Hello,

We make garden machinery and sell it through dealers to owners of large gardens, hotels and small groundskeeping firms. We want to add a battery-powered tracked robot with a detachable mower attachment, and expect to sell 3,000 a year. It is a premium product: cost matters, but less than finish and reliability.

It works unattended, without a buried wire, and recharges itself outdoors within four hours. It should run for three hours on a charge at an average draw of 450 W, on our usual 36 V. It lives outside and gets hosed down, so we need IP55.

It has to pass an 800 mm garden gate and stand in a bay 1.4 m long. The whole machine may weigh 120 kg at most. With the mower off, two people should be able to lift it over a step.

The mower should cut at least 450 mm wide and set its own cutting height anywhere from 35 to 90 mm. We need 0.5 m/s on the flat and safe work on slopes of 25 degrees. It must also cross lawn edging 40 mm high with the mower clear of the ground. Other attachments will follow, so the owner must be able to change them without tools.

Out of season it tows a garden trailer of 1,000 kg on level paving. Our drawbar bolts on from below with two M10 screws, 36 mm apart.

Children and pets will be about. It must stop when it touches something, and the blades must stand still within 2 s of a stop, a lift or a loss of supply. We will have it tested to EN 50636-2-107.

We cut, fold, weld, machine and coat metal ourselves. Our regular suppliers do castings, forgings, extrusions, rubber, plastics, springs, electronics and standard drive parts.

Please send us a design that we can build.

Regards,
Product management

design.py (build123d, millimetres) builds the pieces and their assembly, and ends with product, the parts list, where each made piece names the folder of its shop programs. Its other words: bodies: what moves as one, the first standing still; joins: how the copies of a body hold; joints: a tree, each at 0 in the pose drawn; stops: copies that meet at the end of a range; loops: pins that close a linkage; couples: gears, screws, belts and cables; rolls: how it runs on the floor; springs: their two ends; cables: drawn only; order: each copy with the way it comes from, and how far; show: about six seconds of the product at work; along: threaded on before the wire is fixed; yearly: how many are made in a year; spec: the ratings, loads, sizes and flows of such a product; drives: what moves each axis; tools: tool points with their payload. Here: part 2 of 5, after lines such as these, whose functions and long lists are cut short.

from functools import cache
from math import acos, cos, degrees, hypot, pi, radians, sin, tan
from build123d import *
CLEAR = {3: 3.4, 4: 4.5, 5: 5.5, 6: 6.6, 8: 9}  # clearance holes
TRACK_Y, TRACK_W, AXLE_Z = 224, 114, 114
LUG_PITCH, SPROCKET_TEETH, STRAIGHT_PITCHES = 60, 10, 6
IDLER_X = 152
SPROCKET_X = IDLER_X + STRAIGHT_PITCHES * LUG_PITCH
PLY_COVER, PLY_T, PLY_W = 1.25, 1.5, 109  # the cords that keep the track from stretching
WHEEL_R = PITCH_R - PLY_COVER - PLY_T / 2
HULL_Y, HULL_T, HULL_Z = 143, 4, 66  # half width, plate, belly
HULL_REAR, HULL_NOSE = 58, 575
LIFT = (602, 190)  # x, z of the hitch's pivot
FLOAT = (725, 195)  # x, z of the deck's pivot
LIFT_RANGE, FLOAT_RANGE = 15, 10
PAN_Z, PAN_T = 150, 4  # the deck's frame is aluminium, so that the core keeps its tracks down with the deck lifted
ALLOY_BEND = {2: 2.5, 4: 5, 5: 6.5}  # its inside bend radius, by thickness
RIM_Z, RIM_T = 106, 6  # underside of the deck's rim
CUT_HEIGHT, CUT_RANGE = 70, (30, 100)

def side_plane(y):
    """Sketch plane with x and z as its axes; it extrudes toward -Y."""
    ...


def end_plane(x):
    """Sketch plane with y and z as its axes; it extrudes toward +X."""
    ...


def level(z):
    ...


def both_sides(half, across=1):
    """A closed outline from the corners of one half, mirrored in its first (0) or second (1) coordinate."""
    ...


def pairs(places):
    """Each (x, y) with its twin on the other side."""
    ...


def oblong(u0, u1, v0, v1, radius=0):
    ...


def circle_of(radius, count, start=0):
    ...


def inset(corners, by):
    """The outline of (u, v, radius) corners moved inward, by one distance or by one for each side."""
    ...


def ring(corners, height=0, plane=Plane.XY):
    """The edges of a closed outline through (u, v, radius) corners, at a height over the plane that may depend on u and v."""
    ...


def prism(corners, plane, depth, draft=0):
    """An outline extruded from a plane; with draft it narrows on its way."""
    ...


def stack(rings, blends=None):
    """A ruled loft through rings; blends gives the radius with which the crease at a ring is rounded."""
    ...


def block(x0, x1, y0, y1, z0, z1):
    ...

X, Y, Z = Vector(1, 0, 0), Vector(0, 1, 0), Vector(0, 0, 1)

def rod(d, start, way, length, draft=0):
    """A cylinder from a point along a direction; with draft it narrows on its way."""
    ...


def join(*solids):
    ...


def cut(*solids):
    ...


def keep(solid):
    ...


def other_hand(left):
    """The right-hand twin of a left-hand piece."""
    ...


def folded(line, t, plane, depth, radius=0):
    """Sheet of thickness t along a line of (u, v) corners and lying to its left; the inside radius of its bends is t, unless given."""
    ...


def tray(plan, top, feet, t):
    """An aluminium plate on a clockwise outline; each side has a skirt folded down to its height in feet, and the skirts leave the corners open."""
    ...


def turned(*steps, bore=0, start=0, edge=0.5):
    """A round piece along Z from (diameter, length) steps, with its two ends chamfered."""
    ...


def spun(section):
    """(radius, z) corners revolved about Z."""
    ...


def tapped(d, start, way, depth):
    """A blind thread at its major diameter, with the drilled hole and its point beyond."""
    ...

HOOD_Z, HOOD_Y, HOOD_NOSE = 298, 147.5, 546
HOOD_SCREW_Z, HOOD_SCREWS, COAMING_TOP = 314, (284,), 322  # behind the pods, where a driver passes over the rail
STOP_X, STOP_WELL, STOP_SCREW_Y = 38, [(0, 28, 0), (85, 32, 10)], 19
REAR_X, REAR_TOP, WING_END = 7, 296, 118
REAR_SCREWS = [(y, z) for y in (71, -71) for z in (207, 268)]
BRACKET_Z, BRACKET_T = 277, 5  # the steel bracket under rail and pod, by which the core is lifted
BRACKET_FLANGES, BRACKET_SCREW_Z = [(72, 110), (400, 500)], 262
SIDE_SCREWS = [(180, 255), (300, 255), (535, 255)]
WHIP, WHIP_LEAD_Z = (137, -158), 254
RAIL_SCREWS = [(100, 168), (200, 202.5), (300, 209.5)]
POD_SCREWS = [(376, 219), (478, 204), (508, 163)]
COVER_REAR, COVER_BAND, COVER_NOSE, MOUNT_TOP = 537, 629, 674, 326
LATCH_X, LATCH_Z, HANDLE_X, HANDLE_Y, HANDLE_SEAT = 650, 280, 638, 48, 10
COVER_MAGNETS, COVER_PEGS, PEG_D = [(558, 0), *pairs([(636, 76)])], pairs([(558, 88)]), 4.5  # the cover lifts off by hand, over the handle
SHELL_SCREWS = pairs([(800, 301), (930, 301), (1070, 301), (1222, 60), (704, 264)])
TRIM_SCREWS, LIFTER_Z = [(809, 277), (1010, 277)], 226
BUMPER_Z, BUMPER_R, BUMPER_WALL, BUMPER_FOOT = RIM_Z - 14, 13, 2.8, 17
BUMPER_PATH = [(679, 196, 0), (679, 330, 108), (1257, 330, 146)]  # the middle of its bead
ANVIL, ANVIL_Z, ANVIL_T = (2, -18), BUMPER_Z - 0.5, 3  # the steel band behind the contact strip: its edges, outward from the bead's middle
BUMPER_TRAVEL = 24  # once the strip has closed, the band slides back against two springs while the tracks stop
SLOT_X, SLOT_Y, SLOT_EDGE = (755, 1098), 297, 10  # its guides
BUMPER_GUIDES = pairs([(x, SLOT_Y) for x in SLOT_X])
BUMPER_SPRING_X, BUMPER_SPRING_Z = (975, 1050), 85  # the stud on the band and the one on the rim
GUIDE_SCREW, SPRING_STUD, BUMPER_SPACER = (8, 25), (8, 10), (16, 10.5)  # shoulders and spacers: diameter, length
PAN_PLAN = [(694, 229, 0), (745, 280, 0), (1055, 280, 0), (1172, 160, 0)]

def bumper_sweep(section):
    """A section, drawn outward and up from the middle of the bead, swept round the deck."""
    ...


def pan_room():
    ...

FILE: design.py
def make_bumper():
    band = ANVIL_Z + ANVIL_T - BUMPER_Z
    with BuildSketch() as section:  # a hollow bead, open inward and down, with a foot that is glued on the band
        Circle(BUMPER_R)
        with Locations((0, band)):
            Rectangle(BUMPER_FOOT, BUMPER_WALL, align=(Align.MAX, Align.MIN))
        Circle(BUMPER_R - BUMPER_WALL, mode=Mode.SUBTRACT)
        with Locations((ANVIL[0] + 0.3, band)):
            Rectangle(30, 20, align=(Align.MAX, Align.MAX), mode=Mode.SUBTRACT)
    with BuildPart() as bumper:
        add(bumper_sweep(section.face()))
        cut(pan_room())
    return bumper.part


def make_bumper_band():
    """A knock presses the contact strip against its edge."""
    outside, inside = (inset(both_sides(BUMPER_PATH[1:]), -reach) for reach in ANVIL)
    end, edge, plane = BUMPER_PATH[0][1], BUMPER_PATH[1][1] + ANVIL[1] + 6, level(ANVIL_Z)
    runs = [(x, BUMPER_TRAVEL) for x in SLOT_X] + [(BUMPER_SPRING_X[0], 0)]
    tabs = [prism(oblong(x - SLOT_EDGE, x + run + SLOT_EDGE, s * (SLOT_Y - SLOT_EDGE), s * edge, 5), plane, ANVIL_T) for x, run in runs for s in (1, -1)]
    with BuildSketch(plane) as slots:
        with Locations(*[(x + BUMPER_TRAVEL / 2, y) for x, y in BUMPER_GUIDES]):
            SlotOverall(BUMPER_TRAVEL + GUIDE_SCREW[0] + 0.1, GUIDE_SCREW[0] + 0.3)
    with BuildPart() as band:
        add(prism(outside, plane, ANVIL_T))
        cut(prism(inside, plane, ANVIL_T) - tabs, pan_room(), block(600, 800, -end, end, ANVIL_Z, ANVIL_Z + ANVIL_T))
        extrude(slots.sketch, ANVIL_T, mode=Mode.SUBTRACT)
        cut(*[rod(CLEAR[6], (x, y, ANVIL_Z), Z, ANVIL_T) for x, y in pairs([(BUMPER_SPRING_X[0], SLOT_Y)])])
    return band.part


COMB_PITCH, COMB_TEETH, COMB_TIP_Z = 21.6, 22, 33
COMB_PLAN = [(1140, 234, 0), (1173, 184, 30), (1174, 120, 0), (1174, 0, 0)]  # its rear edge
COMB_DEPTH, COMB_T, COMB_WEB, COMB_WEB_Z = 35, 4, (5, 8.5), 82  # a web joins the teeth behind the bumper


def comb_root(y):
    """x of the comb's rear edge at y."""
    return next(b[0] + (a[0] - b[0]) * (abs(y) - b[1]) / (a[1] - b[1]) for a, b in zip(COMB_PLAN, COMB_PLAN[1:]) if abs(y) >= b[1])


COMB_SCREWS = [(comb_root(2 * k * COMB_PITCH) + COMB_DEPTH - 6, 2 * k * COMB_PITCH) for k in range(-5, 6)]  # one beside each tooth, at the edge that a knock prises


def make_comb():
    rear = both_sides(COMB_PLAN[:-1])
    with BuildPart() as comb:
        add(prism([*rear, *[(x + COMB_DEPTH + 4, y, r) for x, y, r in rear[::-1]]], level(RIM_Z), -COMB_T, 3))
        end = (COMB_TEETH - 1) / 2 * COMB_PITCH
        back, front = (both_sides([(x + reach, y, r) for x, y, r in [(comb_root(end), end, 0), *COMB_PLAN[1:-1]]]) for reach in COMB_WEB)
        join(prism([*back, *front[::-1]], level(RIM_Z - 2), COMB_WEB_Z - RIM_Z + 2, 1))
        teeth = []
        for k in range(COMB_TEETH):
            y = (k - (COMB_TEETH - 1) / 2) * COMB_PITCH
            x = comb_root(y) + 2.5
            courses = [(RIM_Z - 2, 0, COMB_DEPTH - 1, 2.2), (66, 1, COMB_DEPTH - 2, 1.5), (46, 1.5, 22, 1.2), (COMB_TIP_Z, 2, 6, 1)]
            teeth.append(stack([ring(oblong(x + a, x + b, y - half, y + half), z) for z, a, b, half in courses]))
        join(*teeth)
        cut(*[rod(CLEAR[4], (x, y, RIM_Z), -Z, COMB_T, -1.5) for x, y in COMB_SCREWS])
    return comb.part


# ---------------------------------------------------------------- track units (each piece about its own axle, which is Z)

TRACK_R, TREAD_DEPTH = AXLE_Z, 2.5
LUG_H, LUG_FOOT, LUG_TIP, LUG_SPAN = 22, 19, 6, (11, 23, 48)  # span: guide face, end of the crest, toe
LUG_LAG = {1: 0, -1: 0.5}  # outer and inner row, in pitches: staggered, so that the drums draw
LOOP_LUGS = 2 * STRAIGHT_PITCHES + SPROCKET_TEETH
TREAD_STEP = [(-60, -5), (-6, -5), (2, 5), (60, 5)]  # the stepped groove between two pads
SIPE_PITCH, SIPE_SWING = 22, 3  # a zigzag across each pad
SHORT_SIPE, TICK = [(13, 2), (23, -2), (33, 2), (44, -2)], [(39, 0), (46, 0)]  # and on each side of it a short one, and two ticks at the other edge
SHORT_SIPE_AT, TICKS_AT = 0.2, (0.14, 0.24)  # in pitches from the zigzag


def on_loop(pitches):
    """The plane on the track's inner face, so many pitches from the idler's foot; its Z points into the loop."""
    run, k = STRAIGHT_PITCHES * LUG_PITCH, pitches % LOOP_LUGS
    upper = k >= LOOP_LUGS / 2
    k -= upper * LOOP_LUGS / 2
    turn = max(k - STRAIGHT_PITCHES, 0) * 2 * pi / SPROCKET_TEETH
    way = -1 if upper else 1
    spot = Vector(min(k, STRAIGHT_PITCHES) * LUG_PITCH - run / 2 + WHEEL_R * sin(turn), -WHEEL_R * cos(turn)) * way
    return Plane(spot, x_dir=Z, z_dir=Vector(-sin(turn), cos(turn)) * way)


def track_band(radius, edge=0):
    half = STRAIGHT_PITCHES * LUG_PITCH / 2 + radius
    plan = oblong(-half, half, -radius, radius, radius)
    band = prism(plan, level(-TRACK_W / 2), TRACK_W)
    return band.fillet(edge, [e for e in band.edges() if abs((e @ 0.5).Z) > TRACK_W / 2 - 0.1]) if edge else band


def cord_ply():
    """It reaches the track's inboard edge, by which the mould holds it."""
    return (track_band(WHEEL_R + PLY_COVER + PLY_T) - track_band(WHEEL_R + PLY_COVER)) & block(-400, 400, -200, 200, -TRACK_W / 2, PLY_W - TRACK_W / 2)


def make_cord_ply():
    with BuildPart() as ply:
        add(cord_ply())
    return ply.part


def tread_groove(line, width, depth, plane):
    corners = [(u, v - width / 2) for u, v in line] + [(u, v + width / 2) for u, v in line[::-1]]
    return prism(corners, plane.offset(WHEEL_R - TRACK_R + depth), -6)


def make_track():
    sipe = [(SIPE_PITCH * k / 2, SIPE_SWING * (-1) ** k) for k in range(-5, 6)]
    guide, crest, toe = LUG_SPAN
    with BuildPart() as track:
        add(track_band(TRACK_R, 9))
        cut(track_band(WHEEL_R))
        lugs, grooves = [], []
        for k in range(LOOP_LUGS):
            for s, lag in LUG_LAG.items():
                foot = [(s * guide, -LUG_FOOT / 2), (s * (toe + 1), -2), (s * (toe + 1), 2), (s * guide, LUG_FOOT / 2)]
                top = [(s * (guide + 1), -LUG_TIP / 2), (s * crest, -1.5), (s * crest, 1.5), (s * (guide + 1), LUG_TIP / 2)]
                lugs.append(stack([ring(foot, -1, on_loop(k + lag)), ring(top, LUG_H, on_loop(k + lag))]))
            grooves.append(tread_groove(TREAD_STEP, 7, TREAD_DEPTH, on_loop(k + 0.2)))
            grooves.append(tread_groove(sipe, 3, 1.5, on_loop(k + 0.7)))
            for s in (1, -1):
                grooves.append(tread_groove([(s * u, s * v) for u, v in SHORT_SIPE], 3, 1.5, on_loop(k + 0.7 + s * SHORT_SIPE_AT)))
                grooves += [tread_groove([(s * u, v) for u, v in TICK], 3, 1.5, on_loop(k + 0.7 - s * lag)) for lag in TICKS_AT]
        join(*lugs)
        cut(*grooves, cord_ply())
    return track.part


SIDE_PLATE, SIDE_PLATE_Y, SIDE_PLATE_T = oblong(93, 568, 64, 168, 51.9), 276, 2
SIDE_PLATE_SCREWS = [(x, z) for x in (205, 456) for z in (81, 151)]


def make_side_plate():
    with BuildPart() as plate:
        add(prism(SIDE_PLATE, Plane.XY, SIDE_PLATE_T))
        with Locations(*SIDE_PLATE_SCREWS):
            Hole(CLEAR[4] / 2)
    return plate.part


RAIL_T, RAIL_GAP = 4, 76  # the two steel rails that carry the wheels; behind the side plate
RAIL_OUT, RAIL_IN = TRACK_Y + RAIL_GAP / 2 + RAIL_T, TRACK_Y - RAIL_GAP / 2 - RAIL_T
TRACK_RAIL = [(120, 96, 12), (195, 68, 10), (265, 44, 10), (400, 44, 10), (468, 68, 8), (468, 178, 12), (240, 178, 10), (195, 164, 10), (120, 132, 12)]
ROLLER_R, ROLLER_X = 38, (306, 386)
ROLLER_Z = AXLE_Z - WHEEL_R + ROLLER_R
IDLER_TRAVEL = (-12, 30)  # back to tighten the track, forward to take it off
RAIL_POSTS = [(302, AXLE_Z), (350, 162)]
RAIL_BOLTS = [(268, 90), (268, 158), (398, 106), (398, 158)]
SPANNER_WINDOW = oblong(317, 378, 96, 134, 6)
WHEEL_W, WEB, WHEEL_BEARING = 20, 4, (12, 28, 8)  # 6001; a spacer between their inner rings takes the force of pressing the axle in
WHEEL_HUB_D, WHEEL_HUB_GROOVE, WHEEL_HUB_BORE = 35, 32, 24
AXLE_D, SLEEVE_BORE, RAIL_POST_D, SPACER_D, END_THREAD = 16, 12.2, 22, 25, 14
SPIGOT_D, SPIGOT, SLIDING_SPIGOT = 10, RAIL_T - 0.5, RAIL_T + 0.3  # a post is clamped to the rails; an axle's inner screw seats on its spigot, so the idler slides there
SPACER_SPIGOTS, SPACER_THREAD = (14, 12), 22  # in the hull, to which it is welded, and in the inner rail
YOKE_BAR, YOKE_R, YOKE_LEG, YOKE_TAIL, YOKE_EYE = (5, 30), 14, 92, 17, 16.5  # flat bar; middle of its bend; from the axle to the bend and to the end
YOKE_CROWN = YOKE_LEG + YOKE_R + YOKE_BAR[0] / 2
JACK_LENGTH, JACK_DOG = 80, (6, 4)  # DIN 561 M8
SPROCKET_W, POCKET_R, HUB_BOLT_R, HUB_D, HUB_FLANGE_D = 66, WHEEL_R - 25.5, 27, 40, 69


def make_wheel_rail(axle_hole, bolt_hole, plate_screws=()):
    with BuildPart() as rail:
        add(prism(TRACK_RAIL, Plane.XY, RAIL_T))
        holes = [(SPIGOT_D + 0.3, RAIL_POSTS), (axle_hole, [(x, ROLLER_Z) for x in ROLLER_X]), (bolt_hole, RAIL_BOLTS), (4, plate_screws)]
        cut(prism(SPANNER_WINDOW, Plane.XY, RAIL_T), *[rod(d, (x, z, 0), Z, RAIL_T) for d, places in holes for x, z in places])
        with BuildSketch():
            with Locations((IDLER_X + sum(IDLER_TRAVEL) / 2, AXLE_Z)):
                SlotCenterToCenter(IDLER_TRAVEL[1] - IDLER_TRAVEL[0], axle_hole)
        extrude(amount=RAIL_T, mode=Mode.SUBTRACT)
    return rail.part


def make_track_rail():
    """The inner one, in which the axles stand on their spigots."""
    return make_wheel_rail(SPIGOT_D + 0.3, SPACER_SPIGOTS[1] + 0.6)


def make_outer_rail():
    """One screw clamps the idler to it, behind the side plate."""
    return make_wheel_rail(CLEAR[6], CLEAR[8], SIDE_PLATE_SCREWS)


def make_plate_spacer():
    with BuildPart() as spacer:
        with BuildSketch():
            RegularPolygon(7 / 2, 6, major_radius=False)
        extrude(amount=SIDE_PLATE_Y - RAIL_OUT)
        join(rod(4, (0, 0, 0), -Z, 6))
        cut(rod(4, (0, 0, SIDE_PLATE_Y - RAIL_OUT), -Z, 7))
    return spacer.part


def make_yoke():
    """It straddles the idler and carries the tensioning screw's push to the axle; its crown looks along +X."""
    thick, wide = YOKE_BAR
    with BuildSketch(side_plane(wide / 2)) as bow:
        for radius, mode in ((YOKE_R + thick / 2, Mode.ADD), (YOKE_R - thick / 2, Mode.SUBTRACT)):
            with Locations((YOKE_LEG, 0)):
                Circle(radius, mode=mode)
                Rectangle(YOKE_LEG + YOKE_TAIL, 2 * radius, align=(Align.MAX, Align.CENTER), mode=mode)
    with BuildPart() as yoke:
        extrude(bow.sketch, wide)
        with Locations(((AXLE_D - YOKE_EYE) / 2, 0)):
            Hole(YOKE_EYE / 2)
        cut(rod(JACK_DOG[0] + 0.2, (YOKE_LEG, 0, 0), X, 2 * YOKE_R))
    return yoke.part


def make_tensioning_screw():
    with BuildPart() as screw:
        with BuildSketch():
            RegularPolygon(10 / 2, 6, major_radius=False)
        extrude(amount=6)
        join(turned(JACK_DOG, (8, JACK_LENGTH - JACK_DOG[1]), start=-JACK_LENGTH, edge=0))
    return screw.part


def make_wheel_hub():
    """A bearing seat on each side; the wheel is moulded into its groove."""
    half, seat, outside = WHEEL_W / 2, (WHEEL_BEARING[1] - 0.01) / 2, WHEEL_HUB_D / 2  # M7
    section = [(WHEEL_HUB_BORE / 2, WEB / 2), (seat, WEB / 2), (seat, half - 0.5), (seat + 0.5, half), (outside - 0.3, half), (outside, half - 0.3), (outside, WEB / 2),
               (WHEEL_HUB_GROOVE / 2, WEB / 2)]
    with BuildPart() as hub:
        add(spun(both_sides(section)))
    return hub.part


def make_wheel(radius, ribs):
    """A wheel that is moulded over its hub."""
    half, seat = WHEEL_W / 2, WHEEL_HUB_D / 2
    section = [(WHEEL_HUB_GROOVE / 2, WEB / 2), (seat, WEB / 2), (seat, half - 1), (seat + 3.6, half - 1), (seat + 4, WEB / 2, 1),
               (radius - 4, WEB / 2, 1), (radius - 3.6, half), (radius - 0.2, half, 1.5), (radius, 0)]
    with BuildPart() as wheel:
        add(spun(both_sides(section)))
        for k in range(ribs):
            for way in (1, -1):
                join(prism(oblong(seat + 2, radius - 2, -1.3, 1.3), level(way), way * (half - 4), 1.5).rotate(Axis.Z, k * 360 / ribs))
    return wheel.part


def make_idler():
    return make_wheel(WHEEL_R, 6)


def make_road_roller():
    return make_wheel(ROLLER_R, 4)


GATE_FLAT = 0.7  # a flat on the sprocket's rim keeps the gate's scar off the track


def sprocket_outline(lag):
    """Ten teeth; the lugs of the track lie in the pockets between them, one of which is lag pitches from -Y."""
    flank = [(-13.5, WHEEL_R - 2, 5), (-7, POCKET_R, 3), (7, POCKET_R, 3), (13.5, WHEEL_R - 2, 5)]
    turns = [radians(180 - (k + lag) * 360 / SPROCKET_TEETH) for k in range(SPROCKET_TEETH)]
    return [(u * cos(a) - v * sin(a), u * sin(a) + v * cos(a), r) for a in turns for u, v, r in flank]


def make_sprocket():
    with BuildPart() as sprocket:
        add(spun(both_sides([(HUB_D / 2 + 0.1, 0), (HUB_D / 2 + 0.15, WEB / 2), (WHEEL_R - 0.05, WEB / 2), (WHEEL_R, 0)])))
        for way, lag in LUG_LAG.items():
            teeth = prism(sprocket_outline(lag), level(way), way * (SPROCKET_W / 2 - 1), 0.8)
            join(teeth - prism(inset(sprocket_outline(lag), 4.2), level(way), way * SPROCKET_W / 2, -0.8))
        cut(*[prism(oblong(WHEEL_R - GATE_FLAT, WHEEL_R + 5, -20, 20), Plane.XY, way * WEB / 2, -1.5) for way in LUG_LAG])
        with PolarLocations(HUB_BOLT_R, 5):
            Hole(CLEAR[6] / 2)
    return sprocket.part


def make_sprocket_ring():
    """It spreads the screws' load over the sprocket's web."""
    with BuildPart() as plate:
        with BuildSketch():
            Circle(HUB_FLANGE_D / 2)
            Circle(HUB_D / 2 + 0.3, mode=Mode.SUBTRACT)
        extrude(amount=RAIL_T)
        with PolarLocations(HUB_BOLT_R, 5):
            Hole(CLEAR[6] / 2)
    return plate.part


def make_wheel_axle():
    start = -RAIL_GAP / 2 - SLIDING_SPIGOT
    with BuildPart() as axle:
        add(turned((SPIGOT_D, SLIDING_SPIGOT), (AXLE_D, (RAIL_GAP - WHEEL_W) / 2), (WHEEL_BEARING[0] + 0.01, (RAIL_GAP + WHEEL_W) / 2), start=start))  # k5
        cut(tapped(6, (0, 0, start), Z, END_THREAD), tapped(6, (0, 0, RAIL_GAP / 2), -Z, END_THREAD))
    return axle.part


def make_axle_sleeve():
    with BuildPart() as sleeve:
        add(turned((AXLE_D, (RAIL_GAP - WHEEL_W) / 2 - 0.2), bore=SLEEVE_BORE, start=WHEEL_W / 2 + 0.2, edge=0.3))
    return sleeve.part


def make_rail_post():
    with BuildPart() as post:
        add(turned((SPIGOT_D, SPIGOT), (RAIL_POST_D, RAIL_GAP), (SPIGOT_D, SPIGOT), start=-RAIL_GAP / 2 - SPIGOT))
        cut(*[tapped(6, (0, 0, s * (RAIL_GAP / 2 + SPIGOT)), -Z * s, END_THREAD) for s in (1, -1)])
        cut(rod(8, (-RAIL_POST_D, 0, 0), X, 2 * RAIL_POST_D))  # for the tensioning screw
    return post.part


def make_rail_spacer():
    with BuildPart() as spacer:
        add(turned((SPACER_SPIGOTS[0], SPIGOT), (SPACER_D, RAIL_IN - HULL_Y), (SPACER_SPIGOTS[1], SPIGOT), start=-SPIGOT))
        cut(tapped(8, (0, 0, RAIL_IN - HULL_Y + SPIGOT), -Z, SPACER_THREAD))
    return spacer.part


# ---------------------------------------------------------------- track drives (z is the distance from the robot's middle)

HULL_IN = HULL_Y - HULL_T
DRIVE_BEARING, BEARING_AT = (25, 52, 15), (141.5, 168)  # 6205
HOUSING_END, HOUSING_BOLT_R, HOUSING_SPIGOT = 191, 38, 60
HOUSING_START = HULL_IN + 0.5  # the spigot ends short of the gearbox, so that the screws clamp the hull
SEAL_AT, HUB_AT, SHAFT_ENDS, SHAFT_THREAD = 184, 195, (102, 231), 16
SHAFT_SHOULDER = HULL_IN + 2  # it stands clear of the gearbox's hollow output, so that the two bearings alone locate the shaft
SHAFT_SEAL = (30.05, 47.1, 7)
HOUSING_FLANGE_T, HUB_FLANGE_T, HUB_KEYWAY = 8, 8, (8.04, 15.3)
KEYS = {"gearbox": (6, 6, 25, 120, 20), "sprocket": (8, 7, 28, 212, 24)}  # DIN 6885: width, height, length; its middle; shaft
MOTOR_Y, MOTOR_FACE, MOTOR_BOLT = 50, 470, 33


def make_bearing_housing():
    seat_end, radius = BEARING_AT[1] + DRIVE_BEARING[2], (DRIVE_BEARING[1] - 0.02) / 2  # N7
    section = [(radius + 0.5, HOUSING_START), (HOUSING_SPIGOT / 2 - 0.5, HOUSING_START), (HOUSING_SPIGOT / 2, HOUSING_START + 0.5), (HOUSING_SPIGOT / 2, HULL_Y), (44.5, HULL_Y),
               (44.5, HULL_Y + HOUSING_FLANGE_T), (31, HULL_Y + HOUSING_FLANGE_T), (31, HOUSING_END - 1), (30, HOUSING_END), (23.5, HOUSING_END), (23.5, seat_end), (radius, seat_end),
               (radius, HOUSING_START + 0.5)]
    with BuildPart() as housing:
        add(spun(section))
        with PolarLocations(HOUSING_BOLT_R, 4, 45):
            Hole(CLEAR[6] / 2, 200)
    return housing.part


def key_floor(which):
    _, height, _, _, shaft = KEYS[which]
    return shaft / 2 - height / 2 - 0.5


def key_slot(which, top=0):
    """A key's seat in the drive shaft, on its +X side; with top, the key itself."""
    width, height, length, middle, _ = KEYS[which]
    half = width / 2 + (0.01 if top else 0)  # the key is a drive fit
    return prism(oblong(-half, half, middle - length / 2, middle + length / 2, half), end_plane(key_floor(which)), height if top else 10)


def make_drive_shaft():
    collar, seat = BEARING_AT[0] + DRIVE_BEARING[2], DRIVE_BEARING[0] + 0.01  # k5
    with BuildPart() as shaft:
        add(turned((19.97, SHAFT_SHOULDER - SHAFT_ENDS[0]), (seat, collar - SHAFT_SHOULDER), (30, BEARING_AT[1] - collar), (seat, HUB_AT - BEARING_AT[1]),
                   (23.97, SHAFT_ENDS[1] - HUB_AT), start=SHAFT_ENDS[0], edge=1))
        cut(key_slot("gearbox"), key_slot("sprocket"), tapped(8, (0, 0, SHAFT_ENDS[1]), -Z, SHAFT_THREAD))
    return shaft.part


def make_key(which):
    with BuildPart() as key:
        add(key_slot(which, 1))
    return key.part


def make_sprocket_hub():
    web = TRACK_Y - WEB / 2
    with BuildPart() as hub:
        add(turned((HUB_D, web - HUB_FLANGE_T - HUB_AT), (HUB_FLANGE_D, HUB_FLANGE_T), (HUB_D, SHAFT_ENDS[1] + 1 - web), bore=KEYS["sprocket"][4], start=HUB_AT))
        cut(block(0, HUB_KEYWAY[1], -HUB_KEYWAY[0] / 2, HUB_KEYWAY[0] / 2, HUB_AT, SHAFT_ENDS[1] + 1))
        with PolarLocations(HUB_BOLT_R, 5):
            Hole(6 / 2, 300)
    return hub.part


def make_gearbox():
    """Right-angle planetary gearbox about its output axis, Z; the motor's flange looks along -X."""
    face = MOTOR_FACE - SPROCKET_X
    with BuildPart() as case:
        add(prism(oblong(-36, 36, -36, 36, 6), level(HULL_IN - 16), 16))
        join(turned((70, HULL_IN - 16 - 86), start=86, edge=0), prism(oblong(-32, 36, -36, 36, 6), level(14), 72),
             prism(oblong(-40, 40, MOTOR_Y - 40, MOTOR_Y + 40, 5), end_plane(face), 12), rod(DRIVE_BEARING[1] - 0.04, (0, 0, HULL_IN), Z, 2))
        cut(rod(30.1, (0, 0, 30), Z, 120), rod(60.2, (0, 0, 30), Z, MOTOR_Y - 11.9 - 30), rod(44, (0, 0, HULL_IN), Z, 3), rod(24.1, (face, 0, MOTOR_Y), X, 36), rod(50, (face, 0, MOTOR_Y), X, 3))
        cut(*[rod(6, (x, y, HULL_IN), -Z, 12) for x, y in circle_of(HOUSING_BOLT_R, 4, 45)])
        cut(*[rod(5, (face, u * MOTOR_BOLT, MOTOR_Y + v * MOTOR_BOLT), X, 11) for u in (1, -1) for v in (1, -1)])
    return case.part


def make_gearbox_output():
    with BuildPart() as output:
        add(turned((60, MOTOR_Y - 12.1 - 30.1), (30, HULL_IN + 1 - MOTOR_Y + 12.1), start=30.1, edge=0))
        cut(rod(20, (0, 0, SHAFT_ENDS[0] - 1), Z, 50), block(0, 12.8, -3.02, 3.02, SHAFT_ENDS[0] - 1, HULL_IN + 1))
    return output.part


def make_gearbox_input():
    with BuildPart() as sleeve:
        add(turned((24, 23.8), start=3))
        cut(rod(14, (0, 0, 0), Z, 22), block(0, 9.3, -2.5, 2.5, 0, 22))
    return sleeve.part


def make_track_motor():
    """About its axis, Z, with the flange's face at 0 and the body behind it."""
    with BuildPart() as stator:
        add(prism(oblong(-40, 40, -40, 40, 5), Plane.XY, -8))
        join(turned((80, 112), start=-120, edge=2), rod(49.96, (0, 0, 0), Z, 2.5))
        cut(rod(51, (0, 0, -105), Z, 88), rod(14.1, (0, 0, -121), Z, 125))
        with GridLocations(2 * MOTOR_BOLT, 2 * MOTOR_BOLT, 2, 2):
            Hole(CLEAR[5] / 2, 10)
    return stator.part


def make_track_rotor():
    with BuildPart() as rotor:
        add(turned((14, 55.2), (50, 87.6), (14, 39.2), start=-160))
        join(block(4, 9, -2.5, 2.5, 4, 20))  # its key
    return rotor.part


def make_track_brake():
    with BuildPart() as brake:
        add(turned((72, 30), bore=14.1, start=-150, edge=1))
    return brake.part


def make_track_encoder():
    with BuildPart() as encoder:
        add(turned((44, 16), start=-166, edge=1))
        cut(rod(14.1, (0, 0, -161), Z, 12))
    return encoder.part


# ---------------------------------------------------------------- hull

FLOOR_Z, COAMING_Z = HULL_Z + HULL_T, 294
HULL_SIDE = [(HULL_REAR, 50), (HULL_NOSE, 50), (HULL_NOSE, 95), (598, 125, 8), (598, 205, 8), (584, 230), (540, 279), (540, COAMING_Z),
             (490, COAMING_Z), (490, 282, 5), (410, 282, 5), (410, COAMING_Z), (116, COAMING_Z), (116, 288, 3), (HULL_REAR, 288)]  # the pods' leads pass through the notch
COAMING = [(116, COAMING_Z), (540, COAMING_Z), (540, COAMING_TOP, 6), (116, COAMING_TOP, 6)]
BULKHEAD_X, BULKHEAD_FLANGE = 246, [(26, HULL_IN), (26, 55), (35, 25)]  # the flange's reach along its width
BATTERY = (94, 244, 112, 300)  # the battery's rear, front, half width and top
SHELF_Z, SHELF_X, SHELF_T = 175, (272, 566), 3
SHELF_PLAY = 0.5  # a side, for the bends' scatter and the powder
SHELF_SCREWS = [(330, 193), (540, 193)]
BRACKET_SCREWS = [(x, BRACKET_SCREW_Z) for x in (81, 101, 415, 485)]
COIL_X, COIL_SCREWS, DRAINS = 385, pairs([(305, 70), (465, 70)]), (76, 270, 556)
TRAY_T, CLAMP_T, CLAMP_SCREWS = 2, 3, pairs([(264, 35)])
FUSE_Z, REAR_GROMMET_Z, GROMMET_D, LEAD_GROMMET_D = 165, 232, 30, 8
SHELF_GROMMETS = [(440, 36), (432, -36)]
# what stands on the shelf and on the cutting pan: x, y, turn about Z, and the distance of its two screws from the middle
UNITS = {"Traction driver": ([(498, 92, 0), (498, -92, 0)], 55), "Vision computer": ([(345, -78, 0)], 60), "Contactor": ([(490, 0, 0)], 29), "Loudspeaker": ([(345, -2, 0)], 32),
         "Branch fuse holder": ([(546, 0, 90)], 32), "Blade driver": ([(990, 135, 90), (990, -135, 90)], 45), "Board cover": ([(345, 78, 0), (1042, 0, 90)], 63),
         "Brake relay": ([(990, 218, 0), (990, -218, 0)], 29)}
BOARD, BOARD_HOLES = (100, 72, 1.6), [(x, y) for x in (45, -45) for y in (31, -31)]
STAND_OFF_D, STAND_OFF_H = 4.2, 10  # self-clinching, flush with the plate's underside
BOARD_PLUGS = [(x, y) for y in (27, -27) for x in (-30, -10, 10, 30)]


def seat_of(x, y, turn):
    return Location((x, y, SHELF_Z if x < HULL_NOSE else PAN_Z), (0, 0, turn))

def board_seat(x, y, turn):
    return seat_of(x, y, turn) * Pos(0, 0, STAND_OFF_H - (SHELF_T if x < HULL_NOSE else PAN_T))


def unit_screws(name):
    seats, reach = UNITS[name]
    return [seat_of(*seat) * Pos(s * reach) for seat in seats for s in (1, -1)]


def board_posts(on=seat_of):
    return [on(*seat) * Pos(x, y) for seat in UNITS["Board cover"][0] for x, y in BOARD_HOLES]


def unit_holes(z):
    """Tapped holes and stand-off holes in the plate whose top lies at z."""
    holes = [(3, at) for name in UNITS for at in unit_screws(name)] + [(STAND_OFF_D, at) for at in board_posts()]
    return [rod(d, at.position, -Z, 4) for d, at in holes if abs(at.position.Z - z) < 1]


def across(d, places, half=200):
    """Holes through both side walls."""
    return [rod(d, (x, -half, z), Y, 2 * half) for x, z in places]


def make_hull():
    with BuildPart() as hull:
        add(folded([(-HULL_Y, 330), (-HULL_Y, HULL_Z), (HULL_Y, HULL_Z), (HULL_Y, 330)], HULL_T, end_plane(HULL_REAR), 545))
        keep(prism(HULL_SIDE, side_plane(150), 300))
        cut(*across(HOUSING_SPIGOT + 0.4, [(SPROCKET_X, AXLE_Z)]),
            *across(CLEAR[6], [(SPROCKET_X + u, AXLE_Z + v) for u, v in circle_of(HOUSING_BOLT_R, 4, 45)]),
            *across(SPACER_SPIGOTS[0] + 0.2, RAIL_BOLTS), *across(CLEAR[5], SHELF_SCREWS), *across(4, BRACKET_SCREWS),
            *across(4, SIDE_SCREWS), *across(LEAD_GROMMET_D, [(WHIP[0], WHIP_LEAD_Z)]))
        cut(*[rod(4, (x, y, HULL_Z), Z, HULL_T) for x, y in COIL_SCREWS], rod(14, (COIL_X, 0, HULL_Z), Z, HULL_T), *[rod(8, (x, 0, HULL_Z), Z, HULL_T) for x in DRAINS])
    return hull.part


def make_coaming():
    with BuildPart() as coaming:
        add(prism(COAMING, Plane.XY, HULL_T))
        with Locations(*[(x, HOOD_SCREW_Z) for x in HOOD_SCREWS]):
            Hole(4 / 2)
    return coaming.part


def cross_wall(x, half_outline):
    return prism(both_sides([(HULL_IN - 5, FLOOR_Z), (HULL_IN, FLOOR_Z + 5), *half_outline], 0), end_plane(x), HULL_T)


def make_rear_wall():
    with BuildPart() as wall:
        add(cross_wall(HULL_REAR, [(HULL_IN, 284)]))
        join(folded([(HULL_REAR + HULL_T, 280), (HULL_REAR + HULL_T, HOOD_Z), (25, HOOD_Z)], HULL_T, side_plane(45), 90))
        cut(*[rod(4, (HULL_REAR, y, z), X, HULL_T) for y, z in REAR_SCREWS + [(32, FUSE_Z), (-32, FUSE_Z)]])
        cut(rod(GROMMET_D, (HULL_REAR, 0, REAR_GROMMET_Z), X, HULL_T), rod(GROMMET_D, (HULL_REAR, 0, FUSE_Z - 32), X, HULL_T))
        cut(rod(16.2, (STOP_X, 0, HOOD_Z), -Z, HULL_T), *[rod(4, (x, y, HOOD_Z), -Z, HULL_T) for x, y in pairs([(STOP_X, STOP_SCREW_Y)])])
    return wall.part


def make_bulkhead():
    """Its flange is the beam that takes the push rod's pull to both sides of the hull."""
    top = BATTERY[3]
    with BuildPart() as wall:
        add(cross_wall(BULKHEAD_X, [(HULL_IN, 195), (BATTERY[2] - 2, 195, 5), (BATTERY[2] - 2, 265, 5), (HULL_IN, 265), (HULL_IN, 286)]))
        join(folded([(BULKHEAD_X + 40, top), (BULKHEAD_X, top), (BULKHEAD_X, 280)], HULL_T, side_plane(HULL_IN), 2 * HULL_IN))
        keep(prism([(BULKHEAD_X + x, y) for x, y in both_sides([(0, HULL_IN), *BULKHEAD_FLANGE])], Plane.XY, top))
        cut(prism(oblong(-95, 95, 100, 180, 12), end_plane(BULKHEAD_X), HULL_T), *[rod(4, (x, y, top), -Z, HULL_T) for x, y in CLAMP_SCREWS])
    return wall.part


def make_nose_wall():
    with BuildPart() as wall:
        add(cross_wall(HULL_NOSE - HULL_T, [(HULL_IN, 212)]))
    return wall.part


TOW_LINE, TOW_Z = [(HULL_REAR, 130), (34, 130), (0, 90), (0, -90), (34, -130), (HULL_REAR, -130)], (73, 97)
TOW_PLATE_Z, TOW_PLATE_T, TOW_BOLT_Y = TOW_Z[0], 8, 18  # the plate is flush with the band's lower edge; a drawbar is bolted under it with two M10 screws


def make_tow_bracket():
    with BuildPart() as bracket:
        add(folded(TOW_LINE, HULL_T, level(TOW_Z[0]), TOW_Z[1] - TOW_Z[0]))
    return bracket.part


def make_tow_plate():
    with BuildPart() as plate:
        with BuildSketch(level(TOW_PLATE_Z)):
            with Locations(((HULL_REAR + HULL_T) / 2, 0)):
                Rectangle(HULL_REAR - HULL_T, 120)
                with GridLocations(0, 2 * TOW_BOLT_Y, 1, 2):
                    Circle(10 / 2, mode=Mode.SUBTRACT)
        extrude(amount=TOW_PLATE_T)
    return plate.part


def make_battery_tray():
    rear, front, half, _ = BATTERY
    with BuildPart() as tray:
        add(folded([(-half - 3, 135), (-half - 3, FLOOR_Z), (half + 3, FLOOR_Z), (half + 3, 135)], TRAY_T, end_plane(rear + 4), front - rear - 8))
        join(folded([(rear - 3, 110), (rear - 3, FLOOR_Z), (rear + 10, FLOOR_Z)], TRAY_T, side_plane(half - 10), 2 * half - 20))
    return tray.part


def make_battery_clamp():
    with BuildPart() as clamp:
        add(prism(oblong(BATTERY[1] - 24, BULKHEAD_X + 28, -50, 50, 6), level(BATTERY[3]), CLAMP_T))
        cut(*[rod(CLEAR[4], (x, y, BATTERY[3]), Z, CLAMP_T) for x, y in CLAMP_SCREWS])
    return clamp.part


def make_shelf():
    under, half = SHELF_Z - SHELF_T, HULL_IN - SHELF_PLAY
    with BuildPart() as shelf:
        add(folded([(-half, 204), (-half, under), (half, under), (half, 204)], SHELF_T, end_plane(SHELF_X[0]), SHELF_X[1] - SHELF_X[0]))
        cut(*across(CLEAR[5], SHELF_SCREWS), *unit_holes(SHELF_Z), *[rod(GROMMET_D, (x, y, under), Z, SHELF_T) for x, y in SHELF_GROMMETS])
    return shelf.part


BRACKET_ROOT, RELIEFS = HULL_Y + 2 * BRACKET_T + 1, (4, 8)  # the flanges leave the plate here; the radii that ease their loaded ends
RELIEF_X, RELIEF_Y = (BRACKET_FLANGES[0][1], BRACKET_FLANGES[1][0]), [BRACKET_ROOT + radius for radius in RELIEFS]
POD_BRACKET = [(72, BRACKET_ROOT), (RELIEF_X[0], BRACKET_ROOT), (RELIEF_X[0], RELIEF_Y[0], RELIEFS[0]), (120, RELIEF_Y[0], RELIEFS[0]), (120, 150, 2), (156, 150, 3), (156, 168, 3),
               (122, 168, 4), (122, 180, 4), (150, 194, 10), (336, 206, 6), (354, RELIEF_Y[1], 6), (RELIEF_X[1], RELIEF_Y[1], RELIEFS[1]), (RELIEF_X[1], BRACKET_ROOT),
               (530, BRACKET_ROOT, 2), (478.5, 231, 20), (364, 227.5, 2), (362, 221, 2), (WING_END + 3, 205.5, 2), (WING_END + 3, 192, 5), (100, 190, 6), (72, 160, 3)]


def make_pod_bracket_left():
    top = BRACKET_Z + BRACKET_T
    with BuildPart() as bracket:
        add(prism(POD_BRACKET, level(BRACKET_Z), BRACKET_T))
        for x0, x1 in BRACKET_FLANGES:
            join(folded([(BRACKET_ROOT, top), (HULL_Y, top), (HULL_Y, BRACKET_SCREW_Z - 10)], BRACKET_T, end_plane(x0), x1 - x0))
        cut(*across(CLEAR[4], BRACKET_SCREWS, HULL_Y + BRACKET_T + 1))
        holes = [(CLEAR[4], RAIL_SCREWS), (CLEAR[5], POD_SCREWS), (CLEAR[8], [(WHIP[0], -WHIP[1])])]
        cut(*[rod(d, (x, y, BRACKET_Z), Z, BRACKET_T) for d, places in holes for x, y in places])
    return bracket.part


def make_pod_bracket_right():
    return other_hand(make_pod_bracket_left())


GRIP_STRIP = [(108, 176), (122, 176), (122, 180, 4), (150, 194, 10), (362, 207.7), (362, 221), (121, 205.5, 2), (121, 192, 5), (108, 190.8)]


def make_grip_strip():
    """It doubles the pod bracket where that is narrow and a hand lifts the core; the right one is turned over."""
    with BuildPart() as strip:
        add(prism(GRIP_STRIP, Plane.XY, BRACKET_T))
        cut(*[rod(CLEAR[4], (x, y, 0), Z, BRACKET_T) for x, y in RAIL_SCREWS[1:]])
    return strip.part


# ---------------------------------------------------------------- hitch

CHEEK_T, NECK_Y, MOUNT_Y, NOSE_Y = 5, 101, 108, 115  # outer faces of the cheeks; the deck bracket's are as the mount's
PIVOT_D, BUSH_D, BUSH_FLANGE = 16, 20, 1.5
NOSE_CHEEK = [(HULL_NOSE - 1, 148), (588, 148), (621, 174, 14), (621, 208, 14), (HULL_NOSE - 1, 208)]
MOUNT_CHEEK = [(545, 330), (545, 300, 8), (560, 284, 10), (596, 219, 8), (581.5, 174, 16), (640, 160, 15), (668, 160, 10), (668, 330)]
HOOK, HOOK_D, HOOK_SLANT, HOOK_PLAY = (645, 185), 14, 20, 1
HOOK_MOUTH = [(9, 7), (40, 18), (40, -16), (12, -7)]  # its flare, along the slot
NECK_TOP, NECK_CHEEK = 305, [(625, 310), (625, 167, 12), (660, 167, 20), (748, 178, 20), (748, 262, 10), (742, 275), (742, 310)]
DECK_CHEEK = [(702, 145), (779, 145), (779, 289, 12), (745, 289, 15), (708, 262, 15), (702, 205, 30)]
STOP_STUD_R, STUD_D = 55, 10
SPRING_ENDS, SPRING_Y = [(681, 282), (767, 276)], 84
LUG_REACH, LUG_T, CLEVIS_D = 43, 8, 10
ROD_Z = MOUNT_TOP - CHEEK_T - LUG_REACH
ROD_REAR, ROD_FRONT = BULKHEAD_X + HULL_T + LUG_REACH, 566
LATCH_SCREWS = [(LATCH_X + u, LATCH_Z - 22) for u in (8, -8)]
LATCH_D, LATCH_STROKE, LATCH_PLAY = 10, 8, 2  # the deck's weight takes up the play in the neck's holes
SOCKET, SOCKET_SCREW_Y, SOCKET_FACE, PLUG_WINDOW = (556, 52, 285), 21, 25, oblong(572, 626, 12, 92, 8)
PLUG = ((20, 15), (26, 19), (14, 6))  # thread, locking ring and gland
LUG_R, MOUNT_BAR_X = 14, (578, NECK_CHEEK[0][0] - LATCH_PLAY / 2)  # the bar is the neck's stop, too


def make_nose_bracket():
    with BuildPart() as bracket:
        add(folded([(625, NOSE_Y), (HULL_NOSE, NOSE_Y), (HULL_NOSE, -NOSE_Y), (625, -NOSE_Y)], CHEEK_T, level(140), 80))
        keep(prism(NOSE_CHEEK, side_plane(120), 240))
        cut(*across(PIVOT_D, [LIFT]))
    return bracket.part


def make_module_mount():
    with BuildSketch(side_plane(120)) as hook:
        with Locations(Location((HOOK[0], HOOK[1] + HOOK_PLAY / 2), HOOK_SLANT)):  # the rod lies on the slot's floor
            SlotCenterPoint((25, 0), (0, 0), HOOK_D + HOOK_PLAY)
            Polygon(*HOOK_MOUTH[::-1], align=None)
    with BuildPart() as mount:
        add(folded([(MOUNT_Y, 150), (MOUNT_Y, MOUNT_TOP), (-MOUNT_Y, MOUNT_TOP), (-MOUNT_Y, 150)], CHEEK_T, end_plane(540), 135))
        keep(prism(MOUNT_CHEEK, side_plane(120), 240))
        extrude(hook.sketch, 240, mode=Mode.SUBTRACT)
        cut(*across(BUSH_D, [LIFT]), *across(LATCH_D + 0.5, [(LATCH_X, LATCH_Z)]), *across(5, LATCH_SCREWS))
        cut(*[rod(5, (x, y, MOUNT_TOP), -Z, CHEEK_T) for x, y in pairs([(HANDLE_X, HANDLE_Y)])])
        cut(*[rod(4, (SOCKET[0], SOCKET[1] + s * SOCKET_SCREW_Y, MOUNT_TOP), -Z, CHEEK_T) for s in (1, -1)], *[rod(PEG_D + 0.7, (x, y, MOUNT_TOP), -Z, CHEEK_T) for x, y in COVER_PEGS])
        window = prism(PLUG_WINDOW, level(MOUNT_TOP), -CHEEK_T)
        cut(window, window.mirror(Plane.XZ))
    return mount.part


def make_mount_bar():
    """With the mount's roof it takes the push rod's pull to both cheeks."""
    with BuildPart() as bar:
        add(prism(oblong(*MOUNT_BAR_X, CHEEK_T - MOUNT_Y, MOUNT_Y - CHEEK_T), level(ROD_Z - LUG_R), -CHEEK_T))
    return bar.part


def make_mount_lug():
    """Its eye lies at the origin; it stands between the bar and the mount's roof, which lies toward +Y."""
    front = MOUNT_BAR_X[1] - 12 - ROD_FRONT
    with BuildPart() as lug:
        add(prism([(-LUG_R, -LUG_R, LUG_R), (front, -LUG_R), (front, LUG_REACH), (-LUG_R, LUG_REACH)], level(-LUG_T / 2), LUG_T))
        Hole(CLEVIS_D / 2)
    return lug.part


def make_neck():
    with BuildSketch(side_plane(120)) as stop:
        with BuildLine() as swing:
            CenterArc(FLOAT, STOP_STUD_R, 90 - FLOAT_RANGE + 0.2, 2 * FLOAT_RANGE - 0.4)
        SlotArc(swing.edge(), STUD_D + 0.4)
    with BuildPart() as neck:
        add(folded([(NECK_Y, 160), (NECK_Y, NECK_TOP), (-NECK_Y, NECK_TOP), (-NECK_Y, 160)], CHEEK_T, end_plane(620), 135))
        keep(prism(NECK_CHEEK, side_plane(120), 240))
        extrude(stop.sketch, 240, mode=Mode.SUBTRACT)
        cut(*across(BUSH_D, [FLOAT]), *across(HOOK_D + 0.2, [HOOK]), *across(LATCH_D + LATCH_PLAY, [(LATCH_X + LATCH_PLAY / 2, LATCH_Z)]), *across(8, SPRING_ENDS[:1]))
    return neck.part


def make_hook_rod():
    with BuildPart() as hook_rod:
        add(turned((HOOK_D, 2 * MOUNT_Y + 8), start=-MOUNT_Y - 4, edge=0))
    return hook_rod.part


def make_deck_bracket():
    with BuildPart() as bracket:
        add(folded([(-MOUNT_Y, 295), (-MOUNT_Y, PAN_Z), (MOUNT_Y, PAN_Z), (MOUNT_Y, 295)], CHEEK_T, end_plane(695), 95, ALLOY_BEND[CHEEK_T]))
        keep(prism(DECK_CHEEK, side_plane(120), 240))
        cut(*across(PIVOT_D, [FLOAT]), *across(8, [(FLOAT[0], FLOAT[1] + STOP_STUD_R), SPRING_ENDS[1]]))
    return bracket.part


def make_rod_lug():
    """Its eye lies at the origin, its foot along +X."""
    with BuildPart() as lug:
        add(prism([(LUG_REACH, -LUG_R), (LUG_REACH, LUG_R), (-LUG_R, LUG_R, LUG_R), (-LUG_R, -LUG_R, LUG_R)], level(-LUG_T / 2), LUG_T))
        Hole(CLEVIS_D / 2)
    return lug.part


PIVOT_GRIP, PIN_END = NOSE_Y - MOUNT_Y + CHEEK_T + 0.5, 3
PIVOT_PIN = (12, 1.35, 22)  # groove, its width, head


def make_clip_pin(d, grip, groove, width, head):
    """A headed pin with a groove for a DIN 6799 clip; the head bears on z = 0."""
    with BuildPart() as pin:
        add(turned((d, PIN_END), (groove, width), (d, grip), (head, 3), start=-grip - width - PIN_END))
    return pin.part


def make_pivot_pin():
    return make_clip_pin(PIVOT_D - 0.06, PIVOT_GRIP, *PIVOT_PIN)


def make_pivot_bush():
    with BuildPart() as bush:
        add(turned((BUSH_D + 0.04, CHEEK_T), (26, BUSH_FLANGE), bore=PIVOT_D, start=-CHEEK_T, edge=0.3))  # s7
    return bush.part


def clevis(x, toward):
    return block(x - toward * 11, x + toward * 26, -10, 10, -11, 11) - block(x - toward * 12, x + toward * 20, -LUG_T / 2 - 0.2, LUG_T / 2 + 0.2, -12, 12) - rod(CLEVIS_D, (x, -11, 0), Y, 22)


def make_push_rod_case():
    """Along X from the rear eye."""
    with BuildPart() as case:
        add(clevis(0, 1))
        join(prism(oblong(-22, 64, -22, 22, 20), end_plane(26), 42), rod(38, (68, 42, 0), X, 85), rod(32, (68, 0, 0), X, 150))
        cut(rod(20.1, (100, 0, 0), X, 120))
    return case.part


def make_push_rod():
    length = ROD_FRONT - ROD_REAR
    with BuildPart() as push_rod:
        add(clevis(length, -1))
        join(rod(20, (100 + ROD_STROKE, 0, 0), X, length - 125 - ROD_STROKE))
    return push_rod.part


def rod_stroke():
    arm, turn = Vector(ROD_FRONT - LIFT[0], ROD_Z - LIFT[1]), radians(LIFT_RANGE)
    eye = Vector(LIFT[0] + arm.X * cos(turn) - arm.Y * sin(turn), LIFT[1] + arm.X * sin(turn) + arm.Y * cos(turn))
    return round(ROD_FRONT - ROD_REAR - (eye - Vector(ROD_REAR, ROD_Z)).length, 2)


ROD_STROKE = rod_stroke()
SPRING_LENGTH = hypot(SPRING_ENDS[1][0] - SPRING_ENDS[0][0], SPRING_ENDS[1][1] - SPRING_ENDS[0][1])


def make_pull_spring(length, outside, wire, stud):
    """Along Z from the middle of one stud to the other, with an eye round each."""
    radius, half = outside / 2, wire / 2
    slack = radius - wire - stud / 2
    with BuildPart() as spring:
        add(turned((outside, length - 2 * (slack + radius - 2)), bore=outside - 2 * wire, start=slack + radius - 2, edge=0))
        for z, way in ((slack, 1), (length - slack, -1)):
            join(rod(outside, (0, -half, z), Y, wire) + block(-radius, radius, -half, half, z, z + way * (radius - 1)) - rod(outside - 2 * wire, (0, -wire, z), Y, 2 * wire))
    return spring.part


def make_float_spring():
    return make_pull_spring(SPRING_LENGTH, 18, 2.5, STUD_D)


def make_bumper_spring():
    return make_pull_spring(BUMPER_SPRING_X[1] - BUMPER_SPRING_X[0], 12.8, 1.4, GUIDE_SCREW[0])


LATCH_LEVER = [(0, 3.5), (0, 8.5), (58, 8.5, 3), (73, -18, 1), (69, -20, 1), (52, 3.5, 3)]


def make_spring_bolt():
    """The latch's case: its foot lies on z = 0, the bolt points to -Z and the lever to +Y."""
    room = LATCH_LEVER[1][1] + LATCH_STROKE
    with BuildPart() as latch:  # its spring and its hold-back notch are inside
        add(prism(oblong(-14, 14, -29, 12, 4), Plane.XY, 3))
        join(prism(oblong(-13, 13, -12, 12, 4), Plane.XY, room + 1))
        cut(rod(LATCH_D + 0.1, (0, 0, 0), Z, room), block(-2.1, 2.1, 0, 13, LATCH_LEVER[0][1], room))
        with Locations(*[(x - LATCH_X, z - LATCH_Z) for x, z in LATCH_SCREWS]):
            Hole(CLEAR[5] / 2, 4)
    return latch.part


def make_latch_bolt(side):
    """Its nose is bevelled at 45 degrees toward the deck, so that the neck pushes it back."""
    reach = MOUNT_Y - NECK_Y + CHEEK_T + 1
    with BuildPart() as bolt:
        add(turned((LATCH_D, reach + LATCH_LEVER[1][1]), start=-reach))
        join(prism(LATCH_LEVER, end_plane(-2), 4))
        cut(prism([(side * 3, -reach), (-side * 6, 9 - reach), (-side * 6, -reach)], side_plane(6), 12))
    return bolt.part


def make_handle():
    with BuildLine(Plane.YZ) as bow:
        FilletPolyline((-HANDLE_Y, 0), (-HANDLE_Y, 50), (HANDLE_Y, 50), (HANDLE_Y, 0), radius=22)
    with BuildPart() as handle:
        with BuildSketch():
            with Locations((0, -HANDLE_Y)):
                Ellipse(12, 9)
        sweep(path=bow.line)
        for y in (HANDLE_Y, -HANDLE_Y):
            cut(rod(CLEAR[5], (0, y, 0), Z, HANDLE_SEAT), rod(10, (0, y, HANDLE_SEAT), Z, 60))
    return handle.part


# ---------------------------------------------------------------- deck frame and cutting unit

DISCS, SWING_R = [(885, 125), (833, -125)], 126  # the flung-out blades' reach; the two swaths overlap
CASTERS, CASTER_R, CASTER_TRAIL = pairs([(1094, 158)]), 50, 25
CASTER_FALL, CASTER_STEM, CASTER_PAD = 6, 15.95, (84, 8)  # each castor drops in its bush when the deck is lifted, and leaves its sensor
CASTER_PAD_TOP, LIFT_SENSOR_R, LIFT_SENSOR_GAP = PAN_Z + CASTER_PAD[1], 32.5, 1
LIFT_SENSORS = pairs([(CASTERS[0][0], CASTERS[0][1] - LIFT_SENSOR_R)])
SCREW_X, POST_X, POST_D = 860, (815, 905), 16
CARRIER_Z, CARRIER_T = CUT_HEIGHT + 140, 6
CARRIER = [(779, -179, 54), (779, -60, 20), (789, -30, 20), (789, 30, 15), (831, 70, 20), (831, 179, 54), (939, 179, 54), (939, 60, 20), (932, 30, 20), (932, -30, 15), (887, -70, 20), (887, -179, 54)]
BUSH_H, BUSH_BOLT_R, NUT_BOLT_R = 37, 19, 14  # LMF16UU
BRIDGE_Z = CARRIER_Z + CARRIER_T + BUSH_H + CUT_RANGE[1] - CUT_HEIGHT  # its underside stops the carrier
BRIDGE_T, BRIDGE_LEG, BRIDGE_SCREWS = 4, 948, pairs([(968, 20)])
HEIGHT_MOTOR_SCREWS, HOME_SENSOR = pairs([(SCREW_X - 20, 20), (SCREW_X + 20, 20)]), (924, 23)
CUP_FOOT, CUP_BOLT_R, MOTOR_BOLT_R, CUP_PILOT, CUP_HOLE = CUT_HEIGHT + 32, 46, 24, 75.8, 80
CUP_LEG, CUP_LEG_R, CUP_LEG_THREAD, CUP_DRAIN_R = (8, 11), 31, 9, 30  # the blade guard hangs on four legs of each cup
WIPER, WIPER_T, WIPER_BORE = oblong(-50, 50, -50, 50, 20), 6, 73.8
SKIRT_FEET = (54, 60, RIM_Z - 4, RIM_Z - 4), 45  # rear corner, side, front corner and front; the rear
BLADE_GUARD, BLADE_GUARD_T = [(700, 190, 0), (769, 259, 0), (1040, 259, 0)], 2
BLADE_GUARD_TOP, BLADE_GUARD_FOOT = CUP_FOOT - CUP_LEG[1], CUT_HEIGHT - 5
BLADE_GUARD_MOUTH = oblong(1008, 1100, -241, 241, 8)  # the castors swivel here
GUARD_SCREWS, GUARD_T = [(x, 72) for x in (790, 905, 1030)], 3
GUARD_HOLE_X, GUARD_HOLE_Z, TOE_HOLES = 1040, 47, (9, 23)  # holes in the side guard's foot, and back from its toe
LIFTER_X, LIFTER_Y, LIFTER_W, LIFTER_T, HANDLE_BACK_T = (796, 1023), 264.5, 41, 5, 2
RIB_Y, RIB_H, RIB_T = 72, 23, 6
LEAD_SCREW_D, JOURNAL_D, HEIGHT_SHAFT, COUPLING = 12, 8, (8, 20), (19, 24)  # the motor's shaft and the coupling: diameter, length
SUPPORT_PILOT, SUPPORT_FLANGE, SUPPORT_BOLT_R, SUPPORT_SEAT = (28, 14), (35, 9), 17.5, 5  # FK8
SUPPORT_RING = (PAN_Z - SUPPORT_PILOT[1] - 0.5, PAN_Z + SUPPORT_FLANGE[1])  # the ends of its inner ring
COUPLING_Z, JOURNAL_THREAD = BRIDGE_Z - 5 - COUPLING[1], 7


def support_screws():
    return [(SCREW_X + u, v) for u, v in circle_of(SUPPORT_BOLT_R, 4, 45)]


def make_cutting_pan():
    feet, rear_foot = SKIRT_FEET
    holes = [(CUP_HOLE, DISCS), (POST_D + 1, CASTERS), (12, LIFT_SENSORS), (CLEAR[8], [(x, 0) for x in POST_X]), (CLEAR[5], BRIDGE_SCREWS),
             (SUPPORT_PILOT[0] + 0.2, [(SCREW_X, 0)]), (3, support_screws())]
    with BuildPart() as pan:
        join(*tray(both_sides(PAN_PLAN), PAN_Z, [*feet, *feet[-2::-1], rear_foot], PAN_T))
        cut(prism(both_sides([(175, 40), (160, 62, 6)], 0), end_plane(PAN_PLAN[0][0] - 1), PAN_T + 2))
        cut(*[rod(d, (x, y, PAN_Z), -Z, PAN_T) for d, places in holes for x, y in places])
        cut(*unit_holes(PAN_Z), *across(CLEAR[5], GUARD_SCREWS, 290))
    return pan.part


def guard_screws():
    return [(x + u, y + v) for x, y in DISCS for u, v in circle_of(CUP_LEG_R, 4, 45)]


def make_blade_guard():
    """It rises and falls with the discs, so its rear and side walls end below the blades at every cutting height."""
    foot, top = BLADE_GUARD_FOOT, BLADE_GUARD_TOP
    with BuildPart() as guard:
        join(*tray(both_sides(BLADE_GUARD), top, [foot, foot, None, foot, foot, foot], BLADE_GUARD_T))
        cut(prism(BLADE_GUARD_MOUTH, level(top), -BLADE_GUARD_T))
        cut(*[rod(d, (x, y, top), -Z, BLADE_GUARD_T) for d, places in ((DISC_HUB[1][0] + 4, DISCS), (CLEAR[4], guard_screws())) for x, y in places])
    return guard.part


def make_cup_wiper():
    """It closes the pan round a motor cup, and wipes the cup as that rises."""
    with BuildPart() as wiper:
        add(prism(WIPER, Plane.XY, WIPER_T))
        Hole(WIPER_BORE / 2)
    return wiper.part


def make_pan_rib():
    """Drawn in x and z; it carries the lifted deck's weight back to the bracket."""
    rear, front, top, relief = PAN_PLAN[0][0] + PAN_T, PAN_PLAN[-1][0] - PAN_T, PAN_Z - PAN_T, ALLOY_BEND[PAN_T]
    with BuildPart() as rib:
        add(prism([(rear, top - RIB_H), (front, top - RIB_H), (front, top - relief), (front - relief, top), (rear + relief, top), (rear, top - relief)], Plane.XY, RIB_T))
    return rib.part


def make_caster_pad():
    """The lift sensor stands on its -Y side."""
    with BuildPart() as pad:
        add(rod(CASTER_PAD[0], (0, 0, 0), Z, CASTER_PAD[1]))
        Hole((POST_D + 1) / 2)
        with PolarLocations(BUSH_BOLT_R, 4, 45):
            Hole(4 / 2)
        with Locations((0, -LIFT_SENSOR_R)):
            Hole(8 / 2)
    return pad.part


def make_deck_rim():
    outside = [(687, 222, 2), (687, 308.5, 83), (1234.5, 308.5, 125)]
    inside = [(PAN_PLAN[0][0], outside[0][1], 0), *PAN_PLAN]
    holes = [(7, SHELL_SCREWS), (4, COMB_SCREWS), (6, BUMPER_GUIDES + pairs([(BUMPER_SPRING_X[1], SLOT_Y)]))]
    with BuildPart() as rim:
        add(prism([*both_sides(outside), *both_sides(inside)[::-1]], level(RIM_Z), RIM_T))
        cut(*[rod(d, (x, y, RIM_Z), Z, RIM_T) for d, places in holes for x, y in places])
    return rim.part


def make_lifting_handle():
    (rear, front), under = LIFTER_X, LIFTER_Z - LIFTER_T
    line = [(rear - 29, PAN_Z), (rear, PAN_Z), (rear, under), (front, under), (front, PAN_Z), (front + 29, PAN_Z)]
    with BuildPart() as handle:
        add(folded(line, LIFTER_T, side_plane(LIFTER_W / 2), LIFTER_W, ALLOY_BEND[LIFTER_T]))
        cut(*[rod(4, (x, s * (y - LIFTER_Y), under), Z, LIFTER_T) for x, y in TRIM_SCREWS for s in (1, -1)])
    return handle.part
